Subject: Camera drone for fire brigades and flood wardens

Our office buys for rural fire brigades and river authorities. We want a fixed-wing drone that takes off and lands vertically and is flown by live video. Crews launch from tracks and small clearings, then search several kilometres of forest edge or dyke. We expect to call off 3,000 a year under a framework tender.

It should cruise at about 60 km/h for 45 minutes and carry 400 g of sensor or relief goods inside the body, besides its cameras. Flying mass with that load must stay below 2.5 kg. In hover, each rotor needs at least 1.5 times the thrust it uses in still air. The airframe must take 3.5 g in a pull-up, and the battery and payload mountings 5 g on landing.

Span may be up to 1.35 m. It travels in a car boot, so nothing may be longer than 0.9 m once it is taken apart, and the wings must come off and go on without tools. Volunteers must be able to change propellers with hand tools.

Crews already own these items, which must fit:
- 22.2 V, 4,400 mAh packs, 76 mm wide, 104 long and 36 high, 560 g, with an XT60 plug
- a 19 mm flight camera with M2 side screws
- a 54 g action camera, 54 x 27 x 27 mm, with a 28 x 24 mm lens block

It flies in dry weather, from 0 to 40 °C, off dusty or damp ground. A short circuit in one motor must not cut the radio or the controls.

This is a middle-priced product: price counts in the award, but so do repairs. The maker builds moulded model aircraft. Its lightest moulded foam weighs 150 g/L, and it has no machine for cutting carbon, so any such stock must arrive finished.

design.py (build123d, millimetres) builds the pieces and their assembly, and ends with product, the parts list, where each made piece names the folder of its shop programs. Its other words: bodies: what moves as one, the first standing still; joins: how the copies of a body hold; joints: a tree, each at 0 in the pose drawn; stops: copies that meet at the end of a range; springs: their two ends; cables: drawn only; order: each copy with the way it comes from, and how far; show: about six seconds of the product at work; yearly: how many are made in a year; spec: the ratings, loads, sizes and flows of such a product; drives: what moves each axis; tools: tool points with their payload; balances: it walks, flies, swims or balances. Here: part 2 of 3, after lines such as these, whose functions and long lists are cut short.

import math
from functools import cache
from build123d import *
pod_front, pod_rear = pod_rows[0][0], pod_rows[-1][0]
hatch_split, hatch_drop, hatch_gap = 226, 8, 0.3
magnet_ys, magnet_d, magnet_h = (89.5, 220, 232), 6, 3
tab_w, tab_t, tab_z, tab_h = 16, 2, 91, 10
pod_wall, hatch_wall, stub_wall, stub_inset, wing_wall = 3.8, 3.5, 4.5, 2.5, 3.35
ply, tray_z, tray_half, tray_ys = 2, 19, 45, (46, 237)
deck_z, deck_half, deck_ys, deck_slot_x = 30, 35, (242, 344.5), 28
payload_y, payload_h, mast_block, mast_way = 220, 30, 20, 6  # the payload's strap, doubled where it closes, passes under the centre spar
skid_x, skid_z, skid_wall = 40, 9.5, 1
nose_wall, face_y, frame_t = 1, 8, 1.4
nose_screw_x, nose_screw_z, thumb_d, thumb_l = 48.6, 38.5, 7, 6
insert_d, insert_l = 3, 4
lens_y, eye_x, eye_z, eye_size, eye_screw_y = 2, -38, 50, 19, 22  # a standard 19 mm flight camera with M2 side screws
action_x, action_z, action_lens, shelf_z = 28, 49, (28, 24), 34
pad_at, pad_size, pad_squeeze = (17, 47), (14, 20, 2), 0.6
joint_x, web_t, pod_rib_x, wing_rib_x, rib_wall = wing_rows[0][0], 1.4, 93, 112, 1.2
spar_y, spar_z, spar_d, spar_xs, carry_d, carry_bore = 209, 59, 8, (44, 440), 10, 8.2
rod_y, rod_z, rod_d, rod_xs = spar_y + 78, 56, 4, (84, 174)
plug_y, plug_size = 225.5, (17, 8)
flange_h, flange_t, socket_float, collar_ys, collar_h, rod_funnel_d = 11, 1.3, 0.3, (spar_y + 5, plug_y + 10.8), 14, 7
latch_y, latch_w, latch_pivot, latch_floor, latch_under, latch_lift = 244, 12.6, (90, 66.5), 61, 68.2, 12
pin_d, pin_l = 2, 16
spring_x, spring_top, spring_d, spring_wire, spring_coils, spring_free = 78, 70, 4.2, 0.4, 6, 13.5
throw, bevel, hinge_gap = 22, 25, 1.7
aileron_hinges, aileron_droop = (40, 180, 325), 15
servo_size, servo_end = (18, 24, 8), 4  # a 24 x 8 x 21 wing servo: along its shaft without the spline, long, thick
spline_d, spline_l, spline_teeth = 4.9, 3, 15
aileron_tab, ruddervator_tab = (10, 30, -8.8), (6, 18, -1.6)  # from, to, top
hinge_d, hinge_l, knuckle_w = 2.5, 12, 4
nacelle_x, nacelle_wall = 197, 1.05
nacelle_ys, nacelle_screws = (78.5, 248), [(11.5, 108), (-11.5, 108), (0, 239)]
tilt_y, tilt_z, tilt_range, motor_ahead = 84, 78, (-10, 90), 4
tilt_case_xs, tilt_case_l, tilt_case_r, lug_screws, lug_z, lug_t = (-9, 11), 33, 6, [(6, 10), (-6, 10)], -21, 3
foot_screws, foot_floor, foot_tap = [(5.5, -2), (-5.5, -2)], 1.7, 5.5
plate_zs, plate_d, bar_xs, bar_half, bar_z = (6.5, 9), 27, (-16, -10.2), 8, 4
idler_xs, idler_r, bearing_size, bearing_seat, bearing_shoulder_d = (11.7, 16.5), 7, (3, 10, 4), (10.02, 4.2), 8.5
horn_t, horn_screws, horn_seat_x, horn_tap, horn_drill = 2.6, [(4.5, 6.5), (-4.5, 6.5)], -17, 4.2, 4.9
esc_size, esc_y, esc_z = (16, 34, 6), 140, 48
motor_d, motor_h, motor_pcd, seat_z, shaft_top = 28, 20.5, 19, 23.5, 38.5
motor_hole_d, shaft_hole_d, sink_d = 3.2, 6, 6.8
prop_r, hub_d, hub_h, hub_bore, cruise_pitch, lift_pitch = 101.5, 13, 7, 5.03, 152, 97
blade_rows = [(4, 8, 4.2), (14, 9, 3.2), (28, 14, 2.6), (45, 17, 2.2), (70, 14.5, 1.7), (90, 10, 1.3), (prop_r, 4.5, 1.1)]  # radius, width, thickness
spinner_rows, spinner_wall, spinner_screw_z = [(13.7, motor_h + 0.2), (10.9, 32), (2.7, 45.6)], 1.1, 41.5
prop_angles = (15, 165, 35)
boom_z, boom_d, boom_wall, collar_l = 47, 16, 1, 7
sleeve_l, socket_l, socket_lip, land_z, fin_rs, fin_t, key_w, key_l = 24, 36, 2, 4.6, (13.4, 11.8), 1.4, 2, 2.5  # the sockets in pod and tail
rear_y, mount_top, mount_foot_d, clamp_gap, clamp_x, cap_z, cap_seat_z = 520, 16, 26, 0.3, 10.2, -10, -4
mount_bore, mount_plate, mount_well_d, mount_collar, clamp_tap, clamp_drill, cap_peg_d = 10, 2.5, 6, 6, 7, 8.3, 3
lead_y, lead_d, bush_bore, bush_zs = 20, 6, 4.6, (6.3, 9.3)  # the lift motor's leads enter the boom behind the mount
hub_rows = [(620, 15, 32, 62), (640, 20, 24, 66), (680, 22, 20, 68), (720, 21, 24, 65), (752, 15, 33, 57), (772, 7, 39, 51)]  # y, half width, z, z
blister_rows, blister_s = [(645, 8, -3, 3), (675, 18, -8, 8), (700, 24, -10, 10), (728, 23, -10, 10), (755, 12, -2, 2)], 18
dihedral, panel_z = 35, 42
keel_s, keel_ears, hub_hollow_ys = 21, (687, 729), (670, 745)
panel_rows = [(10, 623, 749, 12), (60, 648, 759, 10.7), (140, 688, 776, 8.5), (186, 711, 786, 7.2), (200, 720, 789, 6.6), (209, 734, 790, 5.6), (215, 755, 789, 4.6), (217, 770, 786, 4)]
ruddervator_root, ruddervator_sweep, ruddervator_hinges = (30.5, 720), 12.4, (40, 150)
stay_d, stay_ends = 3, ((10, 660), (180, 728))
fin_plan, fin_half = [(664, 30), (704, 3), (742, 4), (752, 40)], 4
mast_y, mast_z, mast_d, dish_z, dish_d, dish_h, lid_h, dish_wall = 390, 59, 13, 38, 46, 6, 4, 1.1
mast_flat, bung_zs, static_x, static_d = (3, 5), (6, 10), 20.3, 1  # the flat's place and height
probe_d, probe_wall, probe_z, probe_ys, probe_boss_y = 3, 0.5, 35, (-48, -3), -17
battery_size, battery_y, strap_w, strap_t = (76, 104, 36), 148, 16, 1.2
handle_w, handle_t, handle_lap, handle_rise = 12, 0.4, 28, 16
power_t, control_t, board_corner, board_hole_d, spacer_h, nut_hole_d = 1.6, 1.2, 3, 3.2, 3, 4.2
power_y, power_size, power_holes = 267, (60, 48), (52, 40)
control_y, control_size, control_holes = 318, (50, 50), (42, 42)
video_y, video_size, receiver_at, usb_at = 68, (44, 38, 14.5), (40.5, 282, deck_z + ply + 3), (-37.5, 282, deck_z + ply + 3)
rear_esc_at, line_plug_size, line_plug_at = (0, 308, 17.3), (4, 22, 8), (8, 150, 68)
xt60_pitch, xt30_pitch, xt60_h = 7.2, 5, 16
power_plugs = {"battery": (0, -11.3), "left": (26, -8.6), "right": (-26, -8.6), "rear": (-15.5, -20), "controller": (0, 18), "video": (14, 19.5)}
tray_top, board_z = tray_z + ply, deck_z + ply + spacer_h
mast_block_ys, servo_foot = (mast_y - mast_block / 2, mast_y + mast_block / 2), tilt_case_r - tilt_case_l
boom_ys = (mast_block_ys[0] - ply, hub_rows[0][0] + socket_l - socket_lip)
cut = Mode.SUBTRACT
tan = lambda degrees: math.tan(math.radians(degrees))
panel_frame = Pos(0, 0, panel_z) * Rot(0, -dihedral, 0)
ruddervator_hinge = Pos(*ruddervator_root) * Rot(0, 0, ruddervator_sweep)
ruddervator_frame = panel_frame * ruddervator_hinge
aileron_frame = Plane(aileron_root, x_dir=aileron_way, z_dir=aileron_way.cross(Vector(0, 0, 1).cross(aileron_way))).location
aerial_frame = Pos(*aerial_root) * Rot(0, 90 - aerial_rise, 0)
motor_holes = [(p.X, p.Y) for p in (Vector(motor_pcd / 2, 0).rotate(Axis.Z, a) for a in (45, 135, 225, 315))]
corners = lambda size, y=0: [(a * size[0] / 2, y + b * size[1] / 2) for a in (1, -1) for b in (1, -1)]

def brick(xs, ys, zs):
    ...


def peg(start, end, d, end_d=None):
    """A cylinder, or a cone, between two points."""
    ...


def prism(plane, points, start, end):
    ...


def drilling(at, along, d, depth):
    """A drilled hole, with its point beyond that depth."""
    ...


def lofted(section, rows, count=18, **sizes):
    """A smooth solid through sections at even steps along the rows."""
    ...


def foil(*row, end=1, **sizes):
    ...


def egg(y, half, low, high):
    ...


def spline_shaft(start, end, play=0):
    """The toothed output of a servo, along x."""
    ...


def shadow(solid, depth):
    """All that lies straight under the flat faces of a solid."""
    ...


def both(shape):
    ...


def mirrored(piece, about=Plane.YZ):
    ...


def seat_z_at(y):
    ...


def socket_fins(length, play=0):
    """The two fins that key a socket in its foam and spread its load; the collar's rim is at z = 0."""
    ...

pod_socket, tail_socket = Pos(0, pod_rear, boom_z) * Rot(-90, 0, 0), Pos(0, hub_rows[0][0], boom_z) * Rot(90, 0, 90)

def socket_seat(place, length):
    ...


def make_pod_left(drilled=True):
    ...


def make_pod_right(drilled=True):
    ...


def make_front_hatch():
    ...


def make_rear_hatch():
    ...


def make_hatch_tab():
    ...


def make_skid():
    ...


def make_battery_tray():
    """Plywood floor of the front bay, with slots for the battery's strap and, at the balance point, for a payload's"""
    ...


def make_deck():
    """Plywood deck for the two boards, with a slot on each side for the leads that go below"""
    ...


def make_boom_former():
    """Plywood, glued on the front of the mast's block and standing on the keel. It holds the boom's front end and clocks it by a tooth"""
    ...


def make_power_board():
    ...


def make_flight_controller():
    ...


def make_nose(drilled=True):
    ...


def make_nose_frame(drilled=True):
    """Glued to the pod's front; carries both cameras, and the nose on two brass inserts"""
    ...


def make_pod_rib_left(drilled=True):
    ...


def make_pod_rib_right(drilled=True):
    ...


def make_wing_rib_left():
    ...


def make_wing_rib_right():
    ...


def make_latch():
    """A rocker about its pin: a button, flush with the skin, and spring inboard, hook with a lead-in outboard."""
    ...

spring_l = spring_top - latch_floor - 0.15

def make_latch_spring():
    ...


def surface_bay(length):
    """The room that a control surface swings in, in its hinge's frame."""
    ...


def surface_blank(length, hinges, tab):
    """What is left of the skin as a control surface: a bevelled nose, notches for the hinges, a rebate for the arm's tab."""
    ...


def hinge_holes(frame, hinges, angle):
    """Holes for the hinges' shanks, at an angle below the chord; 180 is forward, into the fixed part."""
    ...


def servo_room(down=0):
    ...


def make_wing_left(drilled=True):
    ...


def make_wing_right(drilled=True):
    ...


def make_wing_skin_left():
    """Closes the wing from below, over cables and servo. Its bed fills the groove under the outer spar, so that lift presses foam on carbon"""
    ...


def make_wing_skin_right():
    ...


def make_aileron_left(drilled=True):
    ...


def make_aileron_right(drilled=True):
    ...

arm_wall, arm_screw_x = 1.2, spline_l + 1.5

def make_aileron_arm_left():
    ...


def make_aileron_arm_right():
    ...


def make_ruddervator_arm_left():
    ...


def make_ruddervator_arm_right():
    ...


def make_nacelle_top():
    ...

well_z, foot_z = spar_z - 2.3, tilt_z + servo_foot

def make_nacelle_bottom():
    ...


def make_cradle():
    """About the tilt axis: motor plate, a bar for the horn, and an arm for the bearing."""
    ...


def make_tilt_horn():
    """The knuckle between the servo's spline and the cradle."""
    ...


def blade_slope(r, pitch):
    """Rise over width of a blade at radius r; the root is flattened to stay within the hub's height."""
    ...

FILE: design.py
def propeller(pitch):
    """Two blades that lift when turned anticlockwise from above; the hub stands on z = 0."""
    def section(r, width, thick):
        points = []
        for k in range(-6, 7):
            u = (k / 6) ** 2
            half = 1.25 * (thick - 0.4) * u ** 0.5 * (1 - u) + 0.2 * u + 0.25 * u ** 0.5
            points.append(Vector(r, width * (0.5 - u), hub_h / 2 + width * (0.5 - u) * blade_slope(r, pitch) + 0.12 * width * u * (1 - u) + math.copysign(half, k)))
        return Wire([Edge.make_spline(points, parameters=list(range(13))), Edge.make_line(points[-1], points[0])])
    with BuildPart() as prop:
        add([peg((0, 0, hub_h / 2), (0, 0, z), hub_d, hub_d - 0.2) for z in (0, hub_h)])
        with PolarLocations(0, 2):
            add(lofted(section, blade_rows, 20))
        Hole(hub_bore / 2)
    return prop.part


def make_propeller_right():
    return propeller(cruise_pitch)


def make_propeller_left():
    return mirrored(propeller(cruise_pitch), Plane.XZ)


def make_lift_propeller():
    return propeller(lift_pitch)


def spinner_room():
    (r0, z0), (r1, z1), _ = spinner_rows
    with BuildPart() as room:
        with BuildSketch(Plane.XZ):
            with BuildLine():
                Polyline((5.8, shaft_top), (0, shaft_top), (0, z0), (r0 - spinner_wall, z0))
                ThreePointArc((r0 - spinner_wall, z0), (r1 - spinner_wall - 0.1, z1 - 0.4), (5.8, shaft_top))
            make_face()
        revolve(axis=Axis.Z)
        with BuildSketch(Plane.YZ):
            Polygon((-5.8, z0), (5.8, z0), (5.4, seat_z + hub_h + 1), (-5.4, seat_z + hub_h + 1), align=None)
            fillet(vertices().group_by(Axis.Y)[-1], 1.5)
        extrude(amount=16, both=True)
    return room.part


def make_spinner():
    (r0, z0), _, (r2, z2) = spinner_rows
    with BuildPart() as spinner:
        with BuildSketch(Plane.XZ):
            with BuildLine():
                Polyline((r2, z2), (2.2, z2), (2.1, spinner_screw_z), (1.1, spinner_screw_z), (1.1, z0), (r0, z0))
                ThreePointArc(*spinner_rows)
            make_face()
        revolve(axis=Axis.Z)
        add(spinner_room(), mode=cut)
    return spinner.part


# ---------------------------------------------------------------- Boom and tail

def bore_strips(length, lands):
    """Three strips of a socket's bore that are drafted the other way: the lands, with a lead-in, or the room inside them."""
    r = boom_d / 2 + 0.03
    rows = [(-length, r + 0.0095 * (length + land_z), 1.2), (land_z, r, 0.7), *[(land_z + 1.6, r + 0.5, 0.65)] * lands]  # z, crest, half width
    backs = [r + 0.7] * 3 if lands else [5.5, 6.5]
    strip = Solid.make_loft([Wire.make_polygon([(x, -w, z), (back, -w, z), (back, w, z), (x, w, z)]) for (z, x, w), back in zip(rows, backs)], ruled=True)
    return [strip.rotate(Axis.Z, angle) for angle in (0, 120, 240)]


def socket(length):
    """Finned sleeve in the foam (z below 0) and the collar that shows. The bore fits the boom at its far end and the lands fit it at the mouth, so it cannot rock."""
    r = boom_d / 2
    with BuildPart() as sleeve:
        with BuildSketch(Plane.XZ):
            Polygon((0, -length), (9.68 - 0.0105 * length, -length), (9.72, 4), (10.9, 3.9), (13.2, 0), (14.6, 0), (14.58, 1), (11.9, 5.5), (9.8, collar_l), (0, collar_l), align=None)
        revolve(axis=Axis.Z)
        add(socket_fins(length))
        add(Solid.make_loft([Wire.make_rect(2 * x, t, Plane.XY.offset(z)) for z, x, t in ((0, fin_rs[0], fin_t), (4.6, 10.9, fin_t + 0.12))]))
        with BuildSketch(Plane.XZ):
            Polygon((0, -length), (r + 0.03, -length), (r + 0.48, collar_l - 0.6), (r + 0.8, collar_l), (0, collar_l), align=None)
        revolve(axis=Axis.Z, mode=cut)
        add(bore_strips(length, True))
        add(bore_strips(length, False), mode=cut)
    return sleeve.part


def make_boom_socket():
    """The boom passes through it, on to the former."""
    return socket(sleeve_l)


def make_tail_socket():
    """A lip stops the boom, and a key in the boom's notch sets the tail square."""
    r, seat = boom_d / 2, socket_lip - socket_l
    with BuildPart() as sleeve:
        add(socket(socket_l))
        add(tube(boom_d + 1, boom_d - 2 * boom_wall, socket_lip).moved(Pos(0, 0, -socket_l)))
        add(bore_strips(socket_l, False), mode=cut)
        add(brick((-r - 0.5, boom_wall - r + 0.1), (-key_w / 2, key_w / 2), (seat, seat + key_l)))
    return sleeve.part


def make_rear_mount():
    """About the boom's axis. The motor's screws go in from the saddle, and a bore and two more wells lighten it"""
    with BuildPart() as mount:
        with BuildSketch(Plane.XZ):
            Polygon((0, clamp_gap), (mount_foot_d / 2, clamp_gap), (motor_d / 2, mount_top - mount_collar), (motor_d / 2, mount_top), (0, mount_top), align=None)
        revolve(axis=Axis.Z)
        add(peg((0, -20, 0), (0, 20, 0), boom_d), mode=cut)
        for x, y in motor_holes:
            add(peg((x, y, 0), (x, y, mount_top), motor_hole_d), mode=cut)
            add(peg((x, y, 0), (x, y, mount_top - mount_plate), mount_well_d), mode=cut)
        add(peg((0, 0, 0), (0, 0, mount_top), mount_bore), mode=cut)
        for s in (1, -1):
            add(peg((0, s * motor_pcd / 2, 0), (0, s * motor_pcd / 2, mount_top - mount_plate), mount_well_d), mode=cut)
            add(peg((s * clamp_x, 0, 0), (s * clamp_x, 0, clamp_gap + clamp_tap), 2), mode=cut)
            add(drilling((s * clamp_x, 0, clamp_gap), (0, 0, 1), 1.6, clamp_drill - 0.48), mode=cut)
    return mount.part


def make_mount_cap():
    with BuildPart() as cap:
        add([peg((0, 0, -clamp_gap), (0, 0, -2), mount_foot_d, mount_foot_d - 0.05), peg((0, 0, -2), (0, 0, cap_z), mount_foot_d - 0.05, mount_foot_d - 3)])
        fillet(cap.faces().sort_by(Axis.Z)[0].edges(), 2)
        add(peg((0, -20, 0), (0, 20, 0), boom_d), mode=cut)
        add(peg((0, 0, cap_z + 1), (0, 0, 1.4 - boom_d / 2), cap_peg_d, cap_peg_d - 0.15))  # enters the boom and sets the rotor upright
        with BuildSketch(Plane.XY.offset(cap_seat_z)):
            with Locations((clamp_x + 3, 0), (-clamp_x - 3, 0)):
                SlotCenterToCenter(6, 4.2)
        extrude(amount=-8, taper=-1, mode=cut)
        add([peg((s * clamp_x, 0, 0), (s * clamp_x, 0, cap_z), 2.2) for s in (1, -1)], mode=cut)
    return cap.part


@cache
def panel_skin():
    return lofted(lambda s, lead, trail, thick: foil(s, lead, trail, 0, 0, thick, bow=0), panel_rows, 40)


@cache
def tail_skin():
    """Hub, a blister over each servo and both panels, less the ruddervators."""
    with BuildPart() as tail:
        add(lofted(egg, hub_rows))
        for body in both(panel_skin().moved(panel_frame)) + both(lofted(egg, blister_rows).moved(panel_frame * Pos(blister_s, 0, 0))):
            add(body)
        add(both(surface_bay(220).moved(ruddervator_frame)), mode=cut)
    return tail.part


def tail_rooms():
    """The socket's seat, the hub's hollow, the ways for the leads and the servos' pockets"""
    front, rear = hub_hollow_ys
    hollow = lofted(lambda y, half, low, high: egg(y, half - pod_wall, low + pod_wall, high - pod_wall), hub_rows[1:-1])
    hollow &= prism(Plane.XY, [(s * x, y) for s in (1, -1) for x, y in [(14, front), (14, 695), (16.6, 696), (12.4, 721), (9, rear)][::s]], 10, 80)
    return [*socket_seat(tail_socket, socket_l), hollow, brick((-6, 6), (hub_rows[0][0] + socket_l - 0.5, front + 1), (boom_z - 6, boom_z + 5)),
            brick((-20, 20), (690, 698.5), (boom_z + 3, boom_z + 11)), *both(servo_room().moved(ruddervator_frame))]


@cache
def keel_side():
    """All below the panels' middle planes, out to where they leave the hub, and further out under the servos."""
    (root_s, root_y), (front, rear) = ruddervator_root, keel_ears
    ear = [(root_s + 0.1 + (root_y - y) * tan(ruddervator_sweep), y) for y in keel_ears]
    plan = [(-60, 600), (keel_s, 600), (keel_s, front), *ear, (keel_s, rear), (keel_s - 6, 748), (keel_s - 6, 800), (-60, 800)]
    left = prism(Plane.XY, plan, -70, 0).moved(panel_frame) & brick((0, 150), (600, 800), (-10, 120))
    return left + left.mirror(Plane.YZ)


stay_way = Vector(stay_ends[1]) - Vector(stay_ends[0])
stay_start, stay_end = [(panel_frame * Pos(*at, -1)).position for at in stay_ends]
stay_frame = Plane(stay_start, x_dir=stay_end - stay_start, z_dir=(stay_end - stay_start).cross(Vector(0, 0, 1).cross(stay_end - stay_start))).location


def stay_grooves(way):
    """Open straight down (-1) in the tail, and up (1) in the keel, which shuts in the stays' roots"""
    r, lean, far = stay_d / 2, 12 * Plane(stay_frame).x_dir.Z / Plane(stay_frame).z_dir.Z, stay_way.length + 0.3
    outline = [(-0.3, -way * r), (far, -way * r), (far, way * r), (far + way * lean, way * (r + 12)), (way * lean - 0.3, way * (12 - r))]
    return both(prism(Plane.XZ, outline, -r, r).moved(stay_frame))


tail_holes = [((s * at.X, at.Y, at.Z), (s * way.X, way.Y, way.Z), *size) for s in (1, -1) for at, way, *size in hinge_holes(ruddervator_frame, ruddervator_hinges, 180)]
ruddervator_holes = hinge_holes(ruddervator_hinge, ruddervator_hinges, 0)


def make_tail(drilled=True):
    with BuildPart() as tail:
        add(tail_skin())
        add(keel_side(), mode=cut)
        for room in tail_rooms() + stay_grooves(-1) + [side for way in shadow(servo_room().moved(ruddervator_frame), 8) for side in both(way)]:
            add(room, mode=cut)
        if drilled:
            add([drilling(*hole) for hole in tail_holes], mode=cut)
    return tail.part


def make_tail_keel():
    with BuildPart() as keel:
        add(tail_skin())
        add(keel_side(), mode=Mode.INTERSECT)
        with BuildPart(mode=Mode.PRIVATE) as fin:
            with BuildSketch(Plane.YZ):
                Polygon(*fin_plan, align=None)
                fillet(vertices().sort_by(Axis.Y)[:2], 9)
            extrude(amount=fin_half, both=True)
            fillet([e for f in fin.faces().filter_by(Axis.X) for e in f.edges() if e.center().Z < 30], 2.5)
        add(fin.part)
        for room in tail_rooms() + stay_grooves(1):
            add(room, mode=cut)
    return keel.part


@cache
def make_ruddervator_left(drilled=True):
    """In the plane of its panel."""
    with BuildPart() as surface:
        add(panel_skin())
        add(surface_blank(220, ruddervator_hinges, ruddervator_tab).moved(ruddervator_hinge), mode=Mode.INTERSECT)
        if drilled:
            add([drilling(*hole) for hole in ruddervator_holes], mode=cut)
    return surface.part


def make_ruddervator_right(drilled=True):
    return mirrored(make_ruddervator_left(drilled))


# ---------------------------------------------------------------- Satellite unit

# The probe's seat, and two static ports in the dish's floor, square to the airflow
probe_holes = [((0, probe_boss_y, probe_z), (0, 1, 0), probe_d + 0.1, probe_ys[1] - probe_boss_y - 1), *[((s * static_x, 0, dish_z), (0, 0, 1), static_d, 2) for s in (1, -1)]]


def mast_step():
    return brick((-10, 10), (mast_flat[0], 10), (-1, mast_flat[1]))


def make_mast(drilled=True):
    """Hollow mast and the dish that holds the receiver; its foot is at z = 0."""
    r, wall = dish_d / 2, dish_wall
    with BuildPart() as mast:
        with BuildSketch(Plane.XZ):
            Polygon((mast_d / 2 - 0.4 - wall, 0), (mast_d / 2 - 0.4, 0), (mast_d / 2 + 0.1, dish_z), (r - 1.2, dish_z), (r - 0.1, dish_z + 1.2), (r, dish_z + dish_h),
                    (r - wall, dish_z + dish_h), (r - wall - 0.1, dish_z + wall), (mast_d / 2 + 0.1 - wall, dish_z + wall), align=None)
        revolve(axis=Axis.Z)
        add(mast_step(), mode=cut)
        with BuildSketch(Plane.XY.offset(dish_z)):  # a boss under the dish takes knocks on the probe
            with Locations((0, probe_boss_y)):
                Rectangle(probe_d + 2.4, -probe_boss_y - mast_d / 2 + wall / 2, align=(Align.CENTER, Align.MIN))
        extrude(amount=probe_z - probe_d / 2 - 1.2 - dish_z, taper=1)
        if drilled:
            add([drilling(*hole) for hole in probe_holes], mode=cut)
    return mast.part


def make_mast_lid():
    r, wall = dish_d / 2, dish_wall
    with BuildPart() as lid:
        with BuildSketch(Plane.XZ):
            Polygon((0, lid_h - wall), (r - wall - 1.2, lid_h - wall), (r - wall - 1.1, -1.5), (r - wall - 0.18, -1.5), (r - wall - 0.15, 0), (r, 0), (r - 0.1, lid_h - 1.2),
                    (r - 1.5, lid_h), (0, lid_h), align=None)
        revolve(axis=Axis.Z)
        add(prism(Plane.YZ, [(r - 11, lid_h - 0.1), (r - 2, lid_h - 0.1), (r - 2.5, lid_h + 1.8), (r - 5, lid_h + 1.8)], -2, 2))  # marks the rear
    return lid.part


def tube(d, bore, length):
    with BuildPart() as stock:
        with BuildSketch():
            Circle(d / 2)
            if bore:
                Circle(bore / 2, mode=cut)
        extrude(amount=length)
    return stock.part


def make_airspeed_probe():
    return tube(probe_d, probe_d - 2 * probe_wall, probe_ys[1] - probe_ys[0])


# ---------------------------------------------------------------- Bought units

def make_boom():
    """Along z, with its underside toward +y: a notch at each end and a hole for the cap's peg below, a hole for the leads above"""
    length, r, motor = boom_ys[1] - boom_ys[0], boom_d / 2, rear_y - boom_ys[0]
    with BuildPart() as boom:
        add(tube(boom_d, boom_d - 2 * boom_wall, length))
        add([brick((-key_w / 2 - 0.05, key_w / 2 + 0.05), (0, r), zs) for zs in ((0, ply), (length - key_l - 0.5, length))], mode=cut)
        add([peg((0, 0, motor), (0, r, motor), cap_peg_d), peg((0, 0, motor + lead_y), (0, -r, motor + lead_y), lead_d)], mode=cut)
    return boom.part


def pointed(d, bore, length, point):
    """A rod or tube whose lower end is chamfered to find its hole."""
    with BuildPart() as stock:
        add(tube(d, bore, length))
        chamfer(stock.edges().group_by(Axis.Z)[0].sort_by(SortBy.LENGTH)[-1], point)
    return stock.part


def make_thumb_screw():
    """M2, with a shoulder that bears on z = 0 and a knurled, domed head."""
    with BuildPart() as part:
        add([peg((0, 0, -thumb_l), (0, 0, 0), 2), peg((0, 0, 0), (0, 0, 1.5), 4.4), knurl(thumb_d, 2.8).moved(Pos(0, 0, 1.5)), peg((0, 0, 4.3), (0, 0, 5.3), thumb_d - 0.6, 3.5)])
    return part.part


def make_nose_insert():
    with BuildPart() as insert:
        add(peg((0, 0, 0), (0, 0, -insert_l), insert_d))
        Hole(1)
    return insert.part


def make_battery_handle():
    """A bail of tape, stuck down both ends of the pack, which stands on z = 0."""
    half, top = battery_size[1] / 2, battery_size[2]
    line = [(half, top - handle_lap), (half, top + 1), (20, top + handle_rise)]
    inner = line + [(-y, z) for y, z in line[::-1]]
    outer = [(y + math.copysign(handle_t, y), z + handle_t * (z > top)) for y, z in inner]
    with BuildPart() as handle:
        add(prism(Plane.YZ, inner + outer[::-1], -handle_w / 2, handle_w / 2))
    return handle.part


def make_motor_stator():
    """Base with four M3, bearing tube and twelve wound teeth."""
    with BuildPart() as stator:
        add(peg((0, 0, 0), (0, 0, 4.6), motor_d - 2, motor_d - 0.4))
        add(peg((0, 0, 4), (0, 0, 16), 10))
        with PolarLocations(0, 12):
            add(brick((4, 11.4), (-1.1, 1.1), (6, 16)) + brick((10.4, 11.3), (-2.1, 2.1), (6, 16)))
        add([peg((0, 0, 0), (0, 0, 16), 4.06), peg((0, 0, 0), (0, 0, 2), 6.5), *[peg((x, y, 0), (x, y, 4.6), 3) for x, y in motor_holes]], mode=cut)
    return stator.part


def make_motor_rotor():
    """Flux ring with fourteen magnets."""
    with BuildPart() as rotor:
        with BuildSketch(Plane.XY.offset(5)):
            Circle(motor_d / 2)
            Circle(motor_d / 2 - 1, mode=cut)
            with PolarLocations(12.5, 14):
                Rectangle(1.4, 4)
        extrude(amount=11.5)
    return rotor.part


def make_motor_bell():
    """Vented end plate and shaft, with M5 for the propeller and M2 for the spinner."""
    with BuildPart() as bell:
        with BuildSketch(Plane.XZ):
            Polygon((0, 1), (2.8, 1), (2.8, 1.9), (2, 1.9), (2, 16.1), (4, 16.1), (4, 19.2), (12.4, 19.2), (12.4, 16.5), (motor_d / 2, 16.5), (motor_d / 2, motor_h - 0.5),
                    (motor_d / 2 - 0.5, motor_h), (6, motor_h), (6, seat_z), (2.5, seat_z), (2.5, shaft_top), (1, shaft_top), (1, shaft_top - 6), (0, shaft_top - 6), align=None)
        revolve(axis=Axis.Z)
        with PolarLocations(0, 7):
            add(brick((9, 15), (-3.2, 3.2), (17.3, 19.1)), mode=cut)
    return bell.part


def make_tilt_servo():
    """About its shaft: a neck at the output, a tapped boss opposite for the bearing, a lug behind, and two M2 in its foot."""
    left, right = tilt_case_xs
    with BuildPart() as case:
        add(brick(tilt_case_xs, (-tilt_case_r, tilt_case_r), (servo_foot, 0)))
        fillet(case.edges().filter_by(Axis.Z), 0.8)
        add([peg((left, 0, 0), (right, 0, 0), 2 * tilt_case_r - 0.1), peg((left, 0, 0), (horn_seat_x + spline_l + 0.5, 0, 0), 7),
             peg((right, 0, 0), (idler_xs[1] - bearing_size[2], 0, 0), 4.6), brick((-8.5, 8.5), (0, 13), (lug_z, lug_z + lug_t))])
        add([peg((x, y, lug_z), (x, y, 0), 2.4) for x, y in lug_screws], mode=cut)
        add([peg((x, y, servo_foot), (x, y, servo_foot + foot_tap), 2) for x, y in foot_screws], mode=cut)
        add([peg((7, 0, 0), (20, 0, 0), 3), peg((-20, 0, 0), (-8, 0, 0), 4.06)], mode=cut)
    return case.part


def make_servo_output():
    """Splined shaft along x, tapped M2; the spline starts at x = 0."""
    with BuildPart() as output:
        add([spline_shaft(0, spline_l), peg((-5.9, 0, 0), (0, 0, 0), 4)])
        add(peg((-2.5, 0, 0), (spline_l, 0, 0), 2), mode=cut)
    return output.part


def make_surface_servo():
    deep, long, thick = servo_size
    with BuildPart() as case:
        add(brick((-deep, -4), (servo_end - long, servo_end), (-thick / 2, thick / 2)))
        fillet(case.edges().filter_by(Axis.X), 0.8)
        add([peg((-4, 0, 0), (-0.1, 0, 0), thick - 1), peg((-4, -5, 0), (-0.6, -5, 0), 6)])
        add(peg((-6, 0, 0), (0, 0, 0), 4.06), mode=cut)
    return case.part


def make_hinge_fork():
    with BuildPart() as fork:
        add([peg((-knuckle_w / 2, 0, 0), (knuckle_w / 2, 0, 0), 2.6), brick((-knuckle_w / 2, knuckle_w / 2), (-hinge_gap + 0.05, 0), (-1, 1))])
        add(brick((-0.8, 0.8), (-1.4, 2), (-2, 2)), mode=cut)
        add([peg((-1, 0, 0), (1, 0, 0), 1), peg((0, -1.5, 0), (0, -hinge_l - 0.5, 0), hinge_d - 0.05)])
    return fork.part


def make_hinge_eye():
    with BuildPart() as eye:
        add([peg((-0.75, 0, 0), (0.75, 0, 0), 2.6), brick((-0.75, 0.75), (0, 1.8), (-0.9, 0.9)), peg((0, 1.5, 0), (0, hinge_l + 0.5, 0), hinge_d - 0.05)])
        add(peg((-1, 0, 0), (1, 0, 0), 1.06), mode=cut)
    return eye.part


def boxed(size, radius):
    """A cased or sleeved unit that stands on z = 0."""
    with BuildPart() as unit:
        Box(*size, align=(Align.CENTER, Align.CENTER, Align.MIN))
        fillet(unit.edges().filter_by(Axis.Y), radius)
    return unit.part


def make_video_unit():
    with BuildPart() as unit:
        add(boxed(video_size, 2))
        with Locations((0, 0, video_size[2])), GridLocations(4, 0, 8, 1):
            Box(2, 22, 3, mode=cut)
    return unit.part


def make_usb_board():
    """Its USB-C socket (mouth 8.34 x 2.56) looks up through the rear hatchway."""
    with BuildPart() as unit:
        add(boxed((12, 18, 2.6), 0.5))
        with BuildSketch(Plane.XY.offset(2.6)):
            SlotOverall(8.94, 3.16, rotation=90)
            SlotOverall(8.34, 2.56, rotation=90, mode=cut)
            Rectangle(0.7, 6.7)
        extrude(amount=6.2)
    return unit.part


def strap_round(high):
    """A closed strap round the tray and a load of that height, which stands on z = 0."""
    w, h = battery_size[0], high + ply
    with BuildPart() as strap:
        with BuildSketch(Plane.XZ):
            with Locations((0, h / 2 - ply)):
                RectangleRounded(w + 2 * strap_t, h + 2 * strap_t, 2 + strap_t)
                RectangleRounded(w, h, 2, mode=cut)
        extrude(amount=strap_w / 2, both=True)
    return strap.part


def make_battery_strap():
    return strap_round(battery_size[2])


def make_payload_strap():
    return strap_round(payload_h)


def make_flight_camera():
    with BuildPart() as camera:
        add(brick((-eye_size / 2, eye_size / 2), (eye_screw_y - 9, eye_screw_y + 9), (-eye_size / 2, eye_size / 2)))
        fillet(camera.edges().filter_by(Axis.Y), 2)
        add(peg((0, lens_y, 0), (0, eye_screw_y, 0), 14))
        add(peg((0, lens_y, 0), (0, lens_y + 1.5, 0), 11, 7), mode=cut)
        add([peg((s * eye_size / 2, eye_screw_y, 0), (s * (eye_size / 2 - 3.5), eye_screw_y, 0), 2) for s in (1, -1)], mode=cut)
    return camera.part


def make_action_camera():
    """A foam pad on the frame presses it against the nose."""
    with BuildPart() as camera:
        add(brick((-38, 15.5), (face_y + nose_wall, pod_front - frame_t - pad_size[2] + pad_squeeze), (shelf_z + 0.1 - action_z, 12.5)))
        fillet(camera.edges().filter_by(Axis.Y), 4.5)
        with BuildSketch(Plane.XZ.offset(-lens_y - 1)):
            RectangleRounded(*action_lens, 4)
        extrude(amount=-10)
        add(peg((0, lens_y + 1, 0), (0, lens_y + 2.5, 0), 15, 9), mode=cut)
    return camera.part


def make_aerial():
    with BuildPart() as aerial:
        add(peg((0, 0, 6), (0, 0, 20), 12))
        fillet(aerial.edges().filter_by(GeomType.CIRCLE), 2)
        add(peg((0, 0, -14), (0, 0, 7), 3.95))
    return aerial.part


# Seven poles (y, z, diameter): two for the battery, five for servo supply and signals
wing_poles = [(-5.7, 0, 2.6), (5.7, 0, 2.6), (-2.2, 1.2, 1), (0, 1.2, 1), (2.2, 1.2, 1), (-1.1, -1.2, 1), (1.1, -1.2, 1)]


def wing_connector(plug):
    """Each half has a flange, which takes the push of mating. The plug's pins are pointed; the socket has funnels, and two barbs that keep it, floating, in its rib."""
    way, (w, h) = 1 if plug else -1, (v / 2 for v in plug_size)
    with BuildPart() as half:
        add([brick(sorted((0, way * deep)), (-w, w), (-high, high)) for deep, high in ((10, h), (flange_t, flange_h / 2))])
        for y, z, d in wing_poles:
            if plug:
                add([peg((0, y, z), (-5.2, y, z), d), peg((-5.2, y, z), (-6, y, z), d, d - 0.7)])
            else:
                add([peg((0, y, z), (-6.5, y, z), d + 0.08), peg((0, y, z), (-0.6, y, z), d + 0.9, d)], mode=cut)
        if not plug:
            tip = -web_t - flange_t - 0.05
            for s in (1, -1):
                add(brick((-9, tip + 0.5), (-3.5, 3.5), sorted((s * (h - 1.8), s * h))), mode=cut)
                add(prism(Plane.XZ, [(-9, s * h), (tip - 2.5, s * h), (tip, s * (h + 1)), (tip, s * (h - 0.7)), (-9, s * (h - 0.7))], -3, 3))
    return half.part


def xt60_face(grow=0):
    """The keyed outline of an XT60, 15.5 x 8.2; its bevelled end is minus."""
    w, h = 7.75 + grow, 4.1 + grow
    return [(-w, h), (-w, -h), (w - 2.4, -h), (w, 2.4 - h), (w, h - 2.4), (w - 2.4, h)]


def xt60(plug):
    with BuildPart() as half:
        add(prism(Plane.XZ, xt60_face(), *((0, 8) if plug else (-xt60_h, 0))))
        add(prism(Plane.XZ, xt60_face(-0.88 if plug else -0.9), -7.5, 0), mode=Mode.ADD if plug else cut)
    return half.part


def screw(d, length, head):
    """Standard screws; the head bears on z = 0 (a countersunk one ends there)."""
    across, high = {"pan": (2 * d, 0.8 * d), "tapping": (4.2, 1.8), "button": (5.7, 1.65), "cap": (3.8, 2), "sunk": (6.72, 1.86)}[head]
    r = across / 2
    top = [(d / 2, -high), (r, 0), (0, 0)] if head == "sunk" else [(d / 2, 0), (r, 0), *([(r, high)] if head == "cap" else [(r, 0.3 * high), (0.8 * r, 0.75 * high), (0.5 * r, high)]), (0, high)]
    point = 0.8 * d if head == "tapping" else 0.12 * d
    with BuildPart() as part:
        with BuildSketch(Plane.XZ):
            Polygon((0, -length), (max(d / 2 - point, 0.2), -length), (d / 2, point - length), *top, align=None)
        revolve(axis=Axis.Z)
        with BuildSketch(Plane.XY.offset(top[-1][1])):
            if head in ("pan", "tapping"):
                Rectangle(2, 0.5)
                Rectangle(0.5, 2)
            else:
                RegularPolygon(0.75 if d == 2 else 1, 6, major_radius=False)
        extrude(amount=-1, mode=cut)
    return part.part


def nut(d, flats, high, collar=0):
    with BuildPart() as part:
        with BuildSketch():
            RegularPolygon(flats / 2, 6, major_radius=False)
        extrude(amount=high)
        if collar:
            add(peg((0, 0, high), (0, 0, high + collar), flats - 0.5, flats - 1.6))
        Hole(d / 2)
    return part.part


def knurl(d, length):
    teeth = [Vector(d / 2 + 0.04 - 0.12 * (k % 2), 0).rotate(Axis.Z, 15 * k) for k in range(24)]
    return prism(Plane.XY, [(p.X, p.Y) for p in teeth], 0, length)


def make_board_nut():
    """Its flange bears under the deck, at z = 0."""
    with BuildPart() as part:
        add([peg((0, 0, -1.5), (0, 0, 0), 5.6), knurl(nut_hole_d, 1.5)])
        Hole(1.5)
    return part.part


def make_latch_pin():
    with BuildPart() as pin:
        add([knurl(pin_d, 1.5), peg((0, 0, 1.5), (0, 0, pin_l), pin_d - 0.02)])
    return pin.part


def make_bearing_outer_ring():
    """With its shields, which stand 0.3 back from the faces."""
    _, d, width = bearing_size
    with BuildPart() as ring:
        add(tube(d, 5.4, width))
        add([peg((0, 0, z), (0, 0, z + 0.3), 8.2) for z in (0, width - 0.3)], mode=cut)
    return ring.part


# ---------------------------------------------------------------- Places

def flip(v):
    return Vector(-Vector(v).X, Vector(v).Y, Vector(v).Z)


def pair(place, even="y"):
    """A place on the left and its match on the right, for a piece that is even about its own y or z."""
    p = Plane(place)
    return [place, Plane(flip(p.origin), x_dir=flip(p.x_dir), z_dir=flip(p.z_dir) * (1 if even == "y" else -1)).location]


along_x, along_y = Rot(0, 90, 0), Rot(-90, 0, 0)
nacelles = [Pos(s * nacelle_x, 0, 0) for s in (1, -1)]
tilts = [n * Pos(0, tilt_y, tilt_z) for n in nacelles]
rear = Pos(0, rear_y, boom_z)
motors = [*(t * Pos(0, -motor_ahead, plate_zs[1]) for t in tilts), rear * Pos(0, 0, mount_top)]
rotors = [m * Rot(0, 0, a) for m, a in zip(motors, prop_angles)]
surfaces = pair(aileron_frame, "z") + pair(ruddervator_frame, "z")
hinges = [(k, x) for k, xs in enumerate([aileron_hinges] * 2 + [ruddervator_hinges] * 2) for x in xs]
droops = (-aileron_droop, aileron_droop, 0, 0)
latches = pair(Pos(latch_pivot[0], latch_y, latch_pivot[1]))
board_screws = corners(power_holes, power_y) + corners(control_holes, control_y)
xt60_at = Vector(0, power_y, board_z + power_t + xt60_h) + Vector(power_plugs["battery"])
nose_screws = [Pos(s * nose_screw_x, face_y, nose_screw_z) * Rot(90, 0, 0) for s in (1, -1)]

if __name__ == "__main__":
    magnet, output, fork, eye = tube(magnet_d, 0, magnet_h), make_servo_output(), make_hinge_fork(), make_hinge_eye()
    top, bottom, cradle, horn, tilt_servo, surface_servo = make_nacelle_top(), make_nacelle_bottom(), make_cradle(), make_tilt_horn(), make_tilt_servo(), make_surface_servo()
    stator, flux_ring, bell, spinner = make_motor_stator(), make_motor_rotor(), make_motor_bell(), make_spinner()
    skid, latch, esc, spacer = make_skid(), make_latch(), boxed(esc_size, 2), tube(6, 3.2, spacer_h)
    m2x6, sunk, self_tapping, m3x8 = screw(2, 6, "pan"), screw(3, 6, "sunk"), screw(2.2, 9.5, "tapping"), screw(3, 8, "button")
    assembly = Compound(children=[
        make_pod_left(),  # Pod left-1
        make_pod_right(),  # Pod right-1
        make_front_hatch(),  # Front hatch-1
        make_rear_hatch(),  # Rear hatch-1
        Pos(0, hatch_split + hatch_gap / 2 + tab_t, tab_z) * Rot(90, 0, 0) * make_hatch_tab(),  # Hatch tab-1
        *[Pos(0, y, seat_z_at(y) - down) * magnet for down in (magnet_h, 0) for y in magnet_ys],  # Magnet

        *[Pos(s * skid_x, 0, skid_z) * skid for s in (1, -1)],  # Skid
        Pos(0, 0, tray_z) * make_battery_tray(),  # Battery tray-1
        Pos(0, 0, deck_z) * make_deck(),  # Deck-1
        Pos(0, mast_block_ys[0], boom_z) * Rot(90, 0, 0) * make_boom_former(),  # Boom former-1
        Pos(0, power_y, board_z) * make_power_board(),  # Power board-1
        Pos(0, control_y, board_z) * make_flight_controller(),  # Flight controller-1
        *[Pos(x, y, deck_z + ply) * spacer for x, y in board_screws[:4]],  # Board spacer
        *[Pos(x, y, deck_z + ply) * spacer for x, y in board_screws[4:]],  # Damper
        *[Pos(x, y, board_z + (power_t if k < 4 else control_t)) * m3x8 for k, (x, y) in enumerate(board_screws)],  # Board screw
        *[Pos(x, y, deck_z) * make_board_nut() for x, y in board_screws],  # Board nut
        Pos(xt60_at) * along_y * xt60(False),  # Battery socket-1
        Pos(xt60_at) * along_y * xt60(True),  # Battery plug-1
        Pos(0, battery_y, tray_top) * boxed(battery_size, 3),  # Battery-1
        Pos(0, battery_y, tray_top) * make_battery_strap(),  # Battery strap-1
        Pos(0, payload_y, tray_top) * make_payload_strap(),  # Payload strap-1
        Pos(0, battery_y, tray_top) * make_battery_handle(),  # Battery handle-1
        Pos(0, video_y, tray_top) * make_video_unit(),  # Video unit-1
        Pos(*receiver_at) * boxed((18, 28, 5), 1),  # Receiver-1
        Pos(*usb_at) * make_usb_board(),  # USB board-1
        *[p * make_aerial() for p in pair(aerial_frame)],  # Aerial
        make_nose(),  # Nose-1
        make_nose_frame(),  # Nose frame-1
        *[p * make_thumb_screw() for p in nose_screws],  # Nose screw
        *[p * Pos(0, 0, -nose_wall) * make_nose_insert() for p in nose_screws],  # Nose insert
        Pos(eye_x, 0, eye_z) * make_flight_camera(),  # Flight camera-1
        *[Pos(eye_x + s * (eye_size / 2 + 1.76), eye_screw_y, eye_z) * Rot(0, s * 90, 0) * screw(2, 4, "pan") for s in (1, -1)],  # Camera screw
        Pos(action_x, 0, action_z) * make_action_camera(),  # Action camera-1
        Pos(pad_at[0], pod_front - frame_t, pad_at[1]) * Rot(90, 0, 0) * boxed(pad_size, 0.2),  # Camera pad-1
        Pos(0, mast_y, mast_z) * make_mast(),  # Mast-1
        Pos(0, mast_y, mast_z + bung_zs[0]) * tube(11, 3.6, bung_zs[1] - bung_zs[0]),  # Mast bung-1
        Pos(0, mast_y, mast_z + dish_z + dish_h) * make_mast_lid(),  # Mast lid-1
        Pos(0, mast_y, mast_z + dish_z + dish_wall) * tube(38, 0, 6),  # Satellite receiver-1
        Pos(0, mast_y + probe_ys[0], mast_z + probe_z) * along_y * make_airspeed_probe(),  # Airspeed probe-1
        Pos(web_t - joint_x, spar_y, spar_z) * along_x * tube(carry_d, carry_bore, 2 * (joint_x - web_t)),  # Centre spar-1
        make_pod_rib_left(),  # Pod rib left-1
        make_pod_rib_right(),  # Pod rib right-1
        *[p * latch for p in latches],  # Latch
        *[p * Pos(0, -pin_l / 2, 0) * along_y * make_latch_pin() for p in latches],  # Latch pin
        *[p * make_latch_spring() for p in pair(Pos(spring_x, latch_y, spring_top - spring_l))],  # Latch spring
        *[p * wing_connector(False) for p in pair(Pos(joint_x, plug_y, spar_z))],  # Wing socket
        *[p * wing_connector(True) for p in pair(Pos(joint_x, plug_y, spar_z))],  # Wing plug
        make_wing_rib_left(),  # Wing rib left-1
        make_wing_rib_right(),  # Wing rib right-1
        make_wing_left(),  # Wing left-1
        make_wing_right(),  # Wing right-1
        make_wing_skin_left(),  # Wing skin left-1
        make_wing_skin_right(),  # Wing skin right-1
        *[p * pointed(spar_d, spar_d - 2, spar_xs[1] - spar_xs[0], 0.6) for p in pair(Pos(spar_xs[0], spar_y, spar_z) * along_x)],  # Wing spar
        *[p * pointed(rod_d, 0, rod_xs[1] - rod_xs[0], 1.2) for p in pair(Pos(rod_xs[0], rod_y, rod_z) * along_x)],  # Wing rod
        make_aileron_left(),  # Aileron left-1
        make_aileron_right(),  # Aileron right-1
        surfaces[0] * make_aileron_arm_left(),  # Aileron arm left-1
        surfaces[1] * make_aileron_arm_right(),  # Aileron arm right-1
        *[p * surface_servo for p in surfaces],  # Surface servo
        *[p * output for p in surfaces],  # Surface servo output
        *[p * Pos(arm_screw_x, 0, 0) * along_x * m2x6 for p in surfaces],  # Arm screw
        *[surfaces[k] * Pos(x, 0, 0) * fork for k, x in hinges],  # Hinge fork
        *[surfaces[k] * Pos(x, 0, 0) * Rot(droops[k], 0, 0) * eye for k, x in hinges],  # Hinge eye
        *[p * top for p in nacelles],  # Nacelle top
        *[p * bottom for p in nacelles],  # Nacelle bottom
        *[p * Pos(x, y, well_z) * Rot(180, 0, 0) * self_tapping for p in nacelles for x, y in nacelle_screws],  # Nacelle screw
        *[p * esc for p in (*(n * Pos(0, esc_y, esc_z) for n in nacelles), Pos(*rear_esc_at) * Rot(0, 0, 90))],  # Speed controller
        *[p * tilt_servo for p in tilts],  # Tilt servo
        *[p * Pos(horn_seat_x + spline_l, 0, 0) * Rot(0, 180, 0) * output for p in tilts],  # Tilt servo output
        *[p * Pos(x, y, lug_z + lug_t) * self_tapping for p in tilts for x, y in lug_screws],  # Servo screw
        *[p * Pos(x, y, servo_foot - foot_floor) * Rot(180, 0, 0) * m2x6 for p in tilts for x, y in foot_screws],  # Foot screw
        *[p * Pos(0, 0, -line_plug_size[2] / 2) * boxed(line_plug_size, 0.6) for p in pair(nacelles[0] * Pos(-line_plug_at[0], *line_plug_at[1:]))],  # Servo plug
        *[p * cradle for p in tilts],  # Cradle
        *[p * horn for p in tilts],  # Tilt horn
        *[p * Pos(bar_xs[0] - horn_t, y, z) * Rot(0, -90, 0) * m2x6 for p in tilts for y, z in ((0, 0), *horn_screws)],  # Horn screw
        *[p * Pos(idler_xs[1], 0, 0) * Rot(0, -90, 0) * make_bearing_outer_ring() for p in tilts],  # Bearing outer ring
        *[p * Pos(idler_xs[1], 0, 0) * Rot(0, -90, 0) * tube(5.2, bearing_size[0], bearing_size[2]) for p in tilts],  # Bearing inner ring
        *[p * Pos(idler_xs[1], 0, 0) * along_x * m3x8 for p in tilts],  # Pivot screw
        *[p * stator for p in motors],  # Motor stator
        *[p * flux_ring for p in rotors],  # Motor rotor
        *[p * bell for p in rotors],  # Motor bell
        *[p * Pos(x, y, plate_zs[0] - plate_zs[1]) * Rot(180, 0, 0) * sunk for p in motors[:2] for x, y in motor_holes],  # Motor screw
        *[motors[2] * Pos(x, y, -mount_plate) * Rot(180, 0, 0) * screw(3, 6, "button") for x, y in motor_holes],  # Rear motor screw
        rotors[0] * Pos(0, 0, seat_z) * make_propeller_left(),  # Propeller left-1
        rotors[1] * Pos(0, 0, seat_z) * make_propeller_right(),  # Propeller right-1
        rotors[2] * Pos(0, 0, seat_z) * make_lift_propeller(),  # Lift propeller-1
        *[p * Pos(0, 0, seat_z + hub_h) * nut(5, 8, 4.7, 1.5) for p in rotors],  # Propeller nut
        *[p * spinner for p in rotors],  # Spinner
        *[p * Pos(0, 0, spinner_screw_z) * screw(2, 8, "cap") for p in rotors],  # Spinner screw
        Pos(0, boom_ys[0], boom_z) * along_y * make_boom(),  # Boom-1
        pod_socket * make_boom_socket(),  # Boom socket-1
        tail_socket * make_tail_socket(),  # Tail socket-1
        rear * make_rear_mount(),  # Rear mount-1
        rear * Pos(0, lead_y, bush_zs[0]) * tube(lead_d - 0.05, bush_bore, bush_zs[1] - bush_zs[0]),  # Lead bush-1
        rear * make_mount_cap(),  # Mount cap-1
        *[rear * Pos(s * clamp_x, 0, cap_seat_z) * Rot(180, 0, 0) * screw(2, 10, "cap") for s in (1, -1)],  # Clamp screw
        make_tail(),  # Tail-1
        make_tail_keel(),  # Tail keel-1
        *[p * tube(stay_d, 0, stay_way.length) for p in pair(stay_frame * along_x)],  # Tail stay
        panel_frame * make_ruddervator_left(),  # Ruddervator left-1
        Pos(0, 0, panel_z) * Rot(0, dihedral, 0) * make_ruddervator_right(),  # Ruddervator right-1
        surfaces[2] * make_ruddervator_arm_left(),  # Ruddervator arm left-1
        surfaces[3] * make_ruddervator_arm_right(),  # Ruddervator arm right-1
    ])


# ---------------------------------------------------------------- The product

sides = [(1, "left", 1), (2, "right", -1)]  # copy number, name, sign of x
foam, black, green, carbon = "#454b56 plastic", "#1d1e21 plastic", "#9bd62b plastic", "#222326 plastic"
xyz = lambda v: [round(c, 3) for c in v]
point = lambda place, *at: xyz((place * Pos(*at)).position)
numbers = lambda name, first, count=1: [f"{name}-{k}" for k in range(first, first + count)]
nth = lambda name, n, count: numbers(name, (n - 1) * count + 1, count)
hinge_copies = lambda part, n: [f"Hinge {part}-{i + 1}" for i, (k, _) in enumerate(hinges) if k == n - 1]
tapped = lambda d, pitch, start, end, male=False: {"male": male, "d": d, "pitch": pitch, "from": list(start), "to": list(end)}
made = lambda material, finish, *names, **more: {n: {"folder": n.lower().replace(" ", "_"), "material": material, "finish": finish, **more} for n in names}
bought = lambda what, grams, finish=black, **more: {"bought": what, "grams": grams, "finish": finish, **more}
handed = lambda *names: [f"{n} {side}" for n in names for _, side, _ in sides]
motor_name, hinge_name = "brushless outrunner motor 2310, 900 rpm/V, 22.2 V 330 W", "nylon pin hinge 2.5 x 25"
tilt_name, servo_name = "digital metal-gear servo 20 g, 5 V, 0.9 N m, with idler boss", "digital metal-gear wing servo 9 g, 5 V, 0.2 N m"
output_thread = [tapped(2, 0.4, (spline_l, 0, 0), (-2.5, 0, 0))]

pieces = {
    **made("foam", foam, *handed("Pod", "Wing", "Wing skin", "Aileron", "Ruddervator"), "Front hatch", "Rear hatch", "Tail", "Tail keel"),
    **made("ASA", black, "Nose", "Nose frame", "Nacelle top", "Nacelle bottom", "Skid", "Mast", "Mast lid", "Spinner"),
    **made("PA6-GF30", black, *handed("Pod rib", "Wing rib", "Propeller"), "Lift propeller", "Tilt horn", "Boom socket", "Tail socket", "Mount cap"),
    **made("PA6-GF30", green, *handed("Aileron arm", "Ruddervator arm")),
    **made("acetal (POM)", black, "Latch"),
    **made("ABS", black, "Hatch tab"),
    **made("stainless steel 304", "stainless steel", "Latch spring"),
    **made("plywood", "plywood", "Battery tray", "Deck", "Boom former"),
    **made("FR4", "green", "Power board", "Flight controller"),
    **made("aluminium 6061-T6", "black anodised aluminium", "Airspeed probe"),
    **made("aluminium 6061-T6", "black anodised aluminium", "Cradle", threads=[tapped(2, 0.4, (bar_xs[0], y, z), (bar_xs[0] + horn_tap, y, z)) for y, z in horn_screws]),
    **made("aluminium 6061-T6", "#9bd62b anodised aluminium", "Rear mount", threads=[tapped(2, 0.4, (s * clamp_x, 0, clamp_gap), (s * clamp_x, 0, clamp_gap + clamp_tap)) for s in (1, -1)]),
    "Motor stator": bought(motor_name, 28, "#9bd62b paint", threads=[tapped(3, 0.5, (x, y, 0), (x, y, 4.6)) for x, y in motor_holes]),
    "Motor rotor": bought(motor_name, 14, "black paint"),
    "Motor bell": bought(motor_name, 8, "#9bd62b paint", threads=[tapped(5, 0.8, (0, 0, shaft_top), (0, 0, seat_z + 4), True), tapped(2, 0.4, (0, 0, shaft_top), (0, 0, shaft_top - 6))]),
    "Tilt servo": bought(tilt_name, 19, "#2c2d2f plastic", threads=[tapped(3, 0.5, (idler_xs[1] - bearing_size[2], 0, 0), (7, 0, 0)),
                                                                     *[tapped(2, 0.4, (x, y, servo_foot), (x, y, servo_foot + foot_tap)) for x, y in foot_screws]]),
    "Tilt servo output": bought(tilt_name, 1, "steel", threads=output_thread),
    "Surface servo": bought(servo_name, 8),
    "Surface servo output": bought(servo_name, 1, "steel", threads=output_thread),
    "Hinge fork": bought(hinge_name, 0.1), "Hinge eye": bought(hinge_name, 0.1),
    "Speed controller": bought("sleeved brushless speed controller 6S 30 A, with a current limit that is set to 18 A", 12),
    "Servo plug": bought("keyed three-pole in-line servo connector 5 A, mated", 0.7),
    "Battery": bought("lithium polymer pack 6S 22.2 V 4400 mAh with balance lead", 560, "#2b3a55 plastic"),
    "Battery strap": bought("hook-and-loop strap 16 x 320", 3.7, material="fabric"),
    "Payload strap": bought("hook-and-loop strap 16 x 250", 3, material="fabric"),
    "Battery handle": bought("self-adhesive woven tape 12 x 170", 0.6, "red plastic", material="fabric"),
    "Camera pad": bought("self-adhesive foam pad 14 x 20 x 2", 0.1, "black rubber", material="foam"),
    "Nose screw": bought("knurled thumb screw M2 x 6, head 7", 0.5, "aluminium", material="aluminium 6061-T6", threads=[tapped(2, 0.4, (0, 0, -thumb_l), (0, 0, 0), True)]),
    "Mast bung": bought("rubber sealing grommet 11 x 3.6 x 4", 0.3, "black rubber", material="rubber"),
    "Battery socket": bought("XT60-M upright board connector 60 A", 4, "yellow plastic"),
    "Battery plug": bought("XT60-F cable connector 60 A", 4, "yellow plastic"),
    "Wing socket": bought("seven-pole connector 2 x 30 A + 5 x 5 A, floating snap-in socket", 3),
    "Wing plug": bought("seven-pole connector 2 x 30 A + 5 x 5 A, flanged plug", 3),
    "Video unit": bought("digital video transmitter 1080p, 7 to 26 V 9 W", 36, "aluminium"),
    "Flight camera": bought("flight camera 19 mm, 1080p 60 fps", 8, threads=[tapped(2, 0.4, (s * eye_size / 2, eye_screw_y, 0), (s * (eye_size / 2 - 3.5), eye_screw_y, 0)) for s in (1, -1)]),
    "Action camera": bought("action camera 4K with its own cell, 5 V charging and trigger input", 54, "#2c2d2f plastic"),
    "Aerial": bought("5.8 GHz stub aerial with coaxial lead", 3),
    "Receiver": bought("2.4 GHz radio receiver 5 V", 4),
    "USB board": bought("USB-C socket module 5 V", 2, "#1f3f77 plastic"),
    "Satellite receiver": bought("satellite receiver, compass and airspeed sensor module 5 V", 14, "#c8b89a plastic"),
    # The shop has no machine for carbon: tubes and rods come cut to length and chamfered, the boom with its holes and notches
    "Boom": bought("woven carbon tube 16 x 14 x 276, drilled and notched", 20.5, carbon),
    "Centre spar": bought("carbon tube 10 x 8.2 x 205", 8.3, carbon),
    "Wing spar": bought("carbon tube 8 x 6 x 396", 13, carbon),
    "Wing rod": bought("carbon rod 4 x 90", 1.7, carbon),
    "Tail stay": bought("carbon rod 3 x 183", 2, carbon),
    "Board spacer": bought("nylon spacer 6 x 3.2 x 3", 0.1, "white plastic", material="PA6"),
    "Lead bush": bought("rubber grommet sleeve 6 x 4.6 x 3", 0.1, "black rubber", material="rubber"),
    "Damper": bought("silicone damping spacer 6 x 3.2 x 3", 0.1, "blue plastic", material="silicone"),
    "Board nut": bought("knurled broaching nut M3 for a 4.2 hole", 0.3, "stainless steel", material="stainless steel 304", threads=[tapped(3, 0.5, (0, 0, 1.5), (0, 0, -1.5))]),
    "Latch pin": bought("hinge pin 2 x 16, knurled at one end", 0.4, "stainless steel", material="stainless steel 304"),
    # Every screw in a metal thread is set with thread-locker. The propellers' nuts have nylon inserts, and each spinner straddles its blades, so no torque reaches its screw
    **{name: {"bought": size} for name, size in {
        "Magnet": "MAGNET 6x3", "Bearing outer ring": "BEARING 623", "Bearing inner ring": "BEARING 623",
        "Board screw": "ISO7380 M3x8", "Nose insert": "INSERT M2x4", "Foot screw": "ISO7045 M2x6", "Nacelle screw": "TAPPING 2.2x9.5", "Servo screw": "TAPPING 2.2x9.5",
        "Camera screw": "ISO7045 M2x4", "Arm screw": "ISO7045 M2x6", "Pivot screw": "ISO7380 M3x8", "Motor screw": "ISO10642 M3x6",
        "Rear motor screw": "ISO7380 M3x6", "Propeller nut": "ISO7040 M5", "Spinner screw": "ISO4762 M2x8", "Clamp screw": "ISO4762 M2x10"}.items()},
    "Horn screw": {"bought": "ISO7045 M2x6", "finish": "blackened steel"},
}

rotor_names = ("left rotor", "right rotor", "rear rotor")
propellers = ("Propeller left-1", "Propeller right-1", "Lift propeller-1")
surface_names = [(kind, side) for kind in ("Aileron", "Ruddervator") for _, side, _ in sides]
bodies = {"frame": ["Pod left-1"]}
joints, drives, stops, springs = [], [], [], []
# Glue is foam cement or epoxy; under video unit, receivers, front speed controllers and USB board it is foam tape, at the bearings retaining compound,
# and handle and pad stick by their own backing
glued = [(a, b) for a in ("Pod left-1", "Pod right-1") for b in ("Battery tray-1", "Deck-1", "Boom former-1", "Boom socket-1", "Speed controller-3", "Nose frame-1", "Mast-1")]
glued += [("Pod left-1", "Pod right-1"), ("Hatch tab-1", "Rear hatch-1"), ("USB board-1", "Pod right-1"), ("Tail-1", "Tail keel-1"), ("Lead bush-1", "Boom-1"),
          ("Receiver-1", "Pod left-1"), ("Battery handle-1", "Battery-1"), ("Camera pad-1", "Nose frame-1"),
          *[("Pod right-1", m) for m in numbers("Magnet", 1, 3)], *[("Front hatch-1", m) for m in numbers("Magnet", 4, 2)], ("Rear hatch-1", "Magnet-6"),
          ("Battery tray-1", "Video unit-1"), *[("Mast-1", n) for n in ("Mast lid-1", "Satellite receiver-1", "Airspeed probe-1")],
          *[("Boom-1", n) for n in ("Boom former-1", "Boom socket-1", "Tail socket-1")], *[(a, b) for a in ("Tail-1", "Tail keel-1") for b in ("Tail socket-1", *numbers("Tail stay", 1, 2))]]
# The battery's plug holds by its sprung contacts and pulls out by hand; each strap closes on itself by hook and loop
joins = [["Battery socket-1", "Power board-1", "solder"], ["Battery plug-1", "Battery socket-1", "press"], ["Rear mount-1", "Boom-1", "clamp"], ["Mount cap-1", "Boom-1", "clamp"],
         ["Battery strap-1", "Battery-1", "tie"], ["Battery strap-1", "Battery tray-1", "tie"], ["Payload strap-1", "Battery tray-1", "tie"], *[[f"Magnet-{k}", f"Magnet-{k + 3}", "magnet"] for k in range(1, 4)],
         *[[nut_copy, "Deck-1", "press"] for nut_copy in numbers("Board nut", 1, 8)], ["Mast bung-1", "Mast-1", "press"],
         *[[insert, "Nose frame-1", "press"] for insert in numbers("Nose insert", 1, 2)]]

for n, side, s in sides:
    wing, tilt, catch, foam_wing, rib = f"{side} wing", f"{side} tilt", f"{side} latch", f"Wing {side}-1", f"Wing rib {side}-1"
    bodies[catch] = [f"Latch-{n}"]
    bodies[wing] = [foam_wing, f"Wing skin {side}-1", rib, *[f"{name}-{n}" for name in ("Wing spar", "Wing rod", "Wing plug", "Surface servo", "Nacelle top", "Nacelle bottom", "Speed controller",
                                                                 "Tilt servo", "Servo plug", "Bearing inner ring", "Pivot screw")],
                    *nth("Nacelle screw", n, 3), *nth("Servo screw", n, 2), *nth("Foot screw", n, 2), *hinge_copies("fork", n)]
    bodies[tilt] = [*[f"{name}-{n}" for name in ("Cradle", "Tilt horn", "Tilt servo output", "Bearing outer ring", "Motor stator")], *nth("Horn screw", n, 3), *nth("Motor screw", n, 4)]
    joints += [{"name": catch, "type": "hinge", "on": "frame", "moves": catch, "at": point(latches[n - 1]), "axis": [0, -s, 0], "range": [0, latch_lift]},
               {"name": wing, "type": "slide", "on": "frame", "moves": wing, "at": [s * joint_x, spar_y, spar_z], "axis": [s, 0, 0], "range": [0, joint_x - spar_xs[0] + 5],
                "comes_out": True, "after": {catch: latch_lift}, "holds_by": [f"Latch-{n}", rib]},
               {"name": tilt, "type": "hinge", "on": wing, "moves": tilt, "at": point(tilts[n - 1]), "axis": [1, 0, 0], "range": list(tilt_range)}]
    drives.append({"joint": tilt, "by": [f"Tilt servo-{n}", f"Tilt servo output-{n}"], "rated": 0.3, "peak": 0.9, "speed": 460})
    stops += [{"joint": catch, "at": at, "between": [f"Latch-{n}", f"Pod rib {side}-1"]} for at in (0, latch_lift)]
    stops.append({"joint": wing, "at": 0, "between": [rib, f"Pod rib {side}-1"]})
    springs.append({"copy": f"Latch spring-{n}", "from": ["frame", [s * spring_x, latch_y, spring_top - spring_l]], "to": [catch, [s * spring_x, latch_y, spring_top]]})
    glued += [(f"Pod {side}-1", other) for other in (f"Pod rib {side}-1", f"Skid-{n}", f"Aerial-{n}")] + [(f"Pod rib {side}-1", "Centre spar-1"), (f"Wing skin {side}-1", f"Wing spar-{n}")]
    glued += [(foam_wing, other) for other in (rib, f"Wing spar-{n}", f"Wing rod-{n}", f"Wing skin {side}-1", f"Nacelle bottom-{n}")]
    glued += [(rib, f"{name}-{n}") for name in ("Wing spar", "Wing rod", "Wing plug")] + [(f"Nacelle bottom-{n}", f"Speed controller-{n}"), (f"Cradle-{n}", f"Bearing outer ring-{n}")]
    joins += [[f"Latch pin-{n}", f"Pod rib {side}-1", "press"], [f"Wing socket-{n}", f"Pod rib {side}-1", "snap"]]

for n, (name, prop, on) in enumerate(zip(rotor_names, propellers, ("left tilt", "right tilt", "frame")), 1):
    bodies[name] = [prop, *[f"{part}-{n}" for part in ("Motor rotor", "Motor bell", "Propeller nut", "Spinner", "Spinner screw")]]
    joints.append({"name": name, "type": "hinge", "on": on, "moves": name, "at": point(motors[n - 1]), "axis": [0, 0, 1]})
    drives.append({"joint": name, "by": [f"Motor stator-{n}", f"Motor rotor-{n}"], "rated": 0.12, "peak": 0.19, "speed": 6 * (13000 if n == 3 else 18500)})

# The surface servos are concealed under glued foam, which is slit and glued again to change one
for n, (kind, side) in enumerate(surface_names, 1):
    name, flap, arm = f"{side} {kind.lower()}", f"{kind} {side}-1", f"{kind} arm {side}-1"
    on, fixed = (f"{side} wing", f"Wing {side}-1") if kind == "Aileron" else ("frame", "Tail-1")
    bodies[name] = [flap, arm, f"Surface servo output-{n}", f"Arm screw-{n}", *hinge_copies("eye", n)]
    joints.append({"name": name, "type": "hinge", "on": on, "moves": name, "at": point(surfaces[n - 1]), "axis": list(Plane(surfaces[n - 1]).x_dir), "range": [-throw, throw]})
    drives.append({"joint": name, "by": [f"Surface servo-{n}", f"Surface servo output-{n}"], "rated": 0.07, "peak": 0.2, "speed": 600})
    glued += [(flap, arm), (fixed, f"Surface servo-{n}"), *[(flap, h) for h in hinge_copies("eye", n)], *[(fixed, h) for h in hinge_copies("fork", n)]]
joins += [[a, b, "glue"] for a, b in glued]


def put(copies, way=None, travel=0, **more):
    return {"put": [copies] if isinstance(copies, str) else copies, **({"from": list(way), "travel": travel} if way else {}), **more}


up, down, ahead, aft = (0, 0, 1), (0, 0, -1), (0, -1, 0), (0, 1, 0)
motor_parts = lambda n: [f"Motor {part}-{n}" for part in ("stator", "rotor", "bell")]
servo_parts = lambda kind, n: [f"{kind} servo-{n}", f"{kind} servo output-{n}"]


def surface_steps(n):
    """The arm goes on the spline; then the surface, with its hinges glued in, comes from behind."""
    (kind, side), frame = surface_names[n - 1], Plane(surfaces[n - 1])
    shank = Plane(surfaces[n - 1] * Rot(droops[n - 1], 0, 0)).y_dir * -1
    hung = [put(f"{kind} {side}-1"), *[put([a, b], shank, 25) for a, b in zip(hinge_copies("fork", n), hinge_copies("eye", n))]]
    return [put(f"{kind} arm {side}-1", path=[list(frame.x_dir * 5), list(frame.y_dir * 60)]), put(f"Arm screw-{n}", path=[list(frame.x_dir * 11.5), [0, 0, 40]]),
            {"group": f"{side} {kind}", "steps": hung}, put(f"@{side} {kind}", frame.y_dir, 70)]
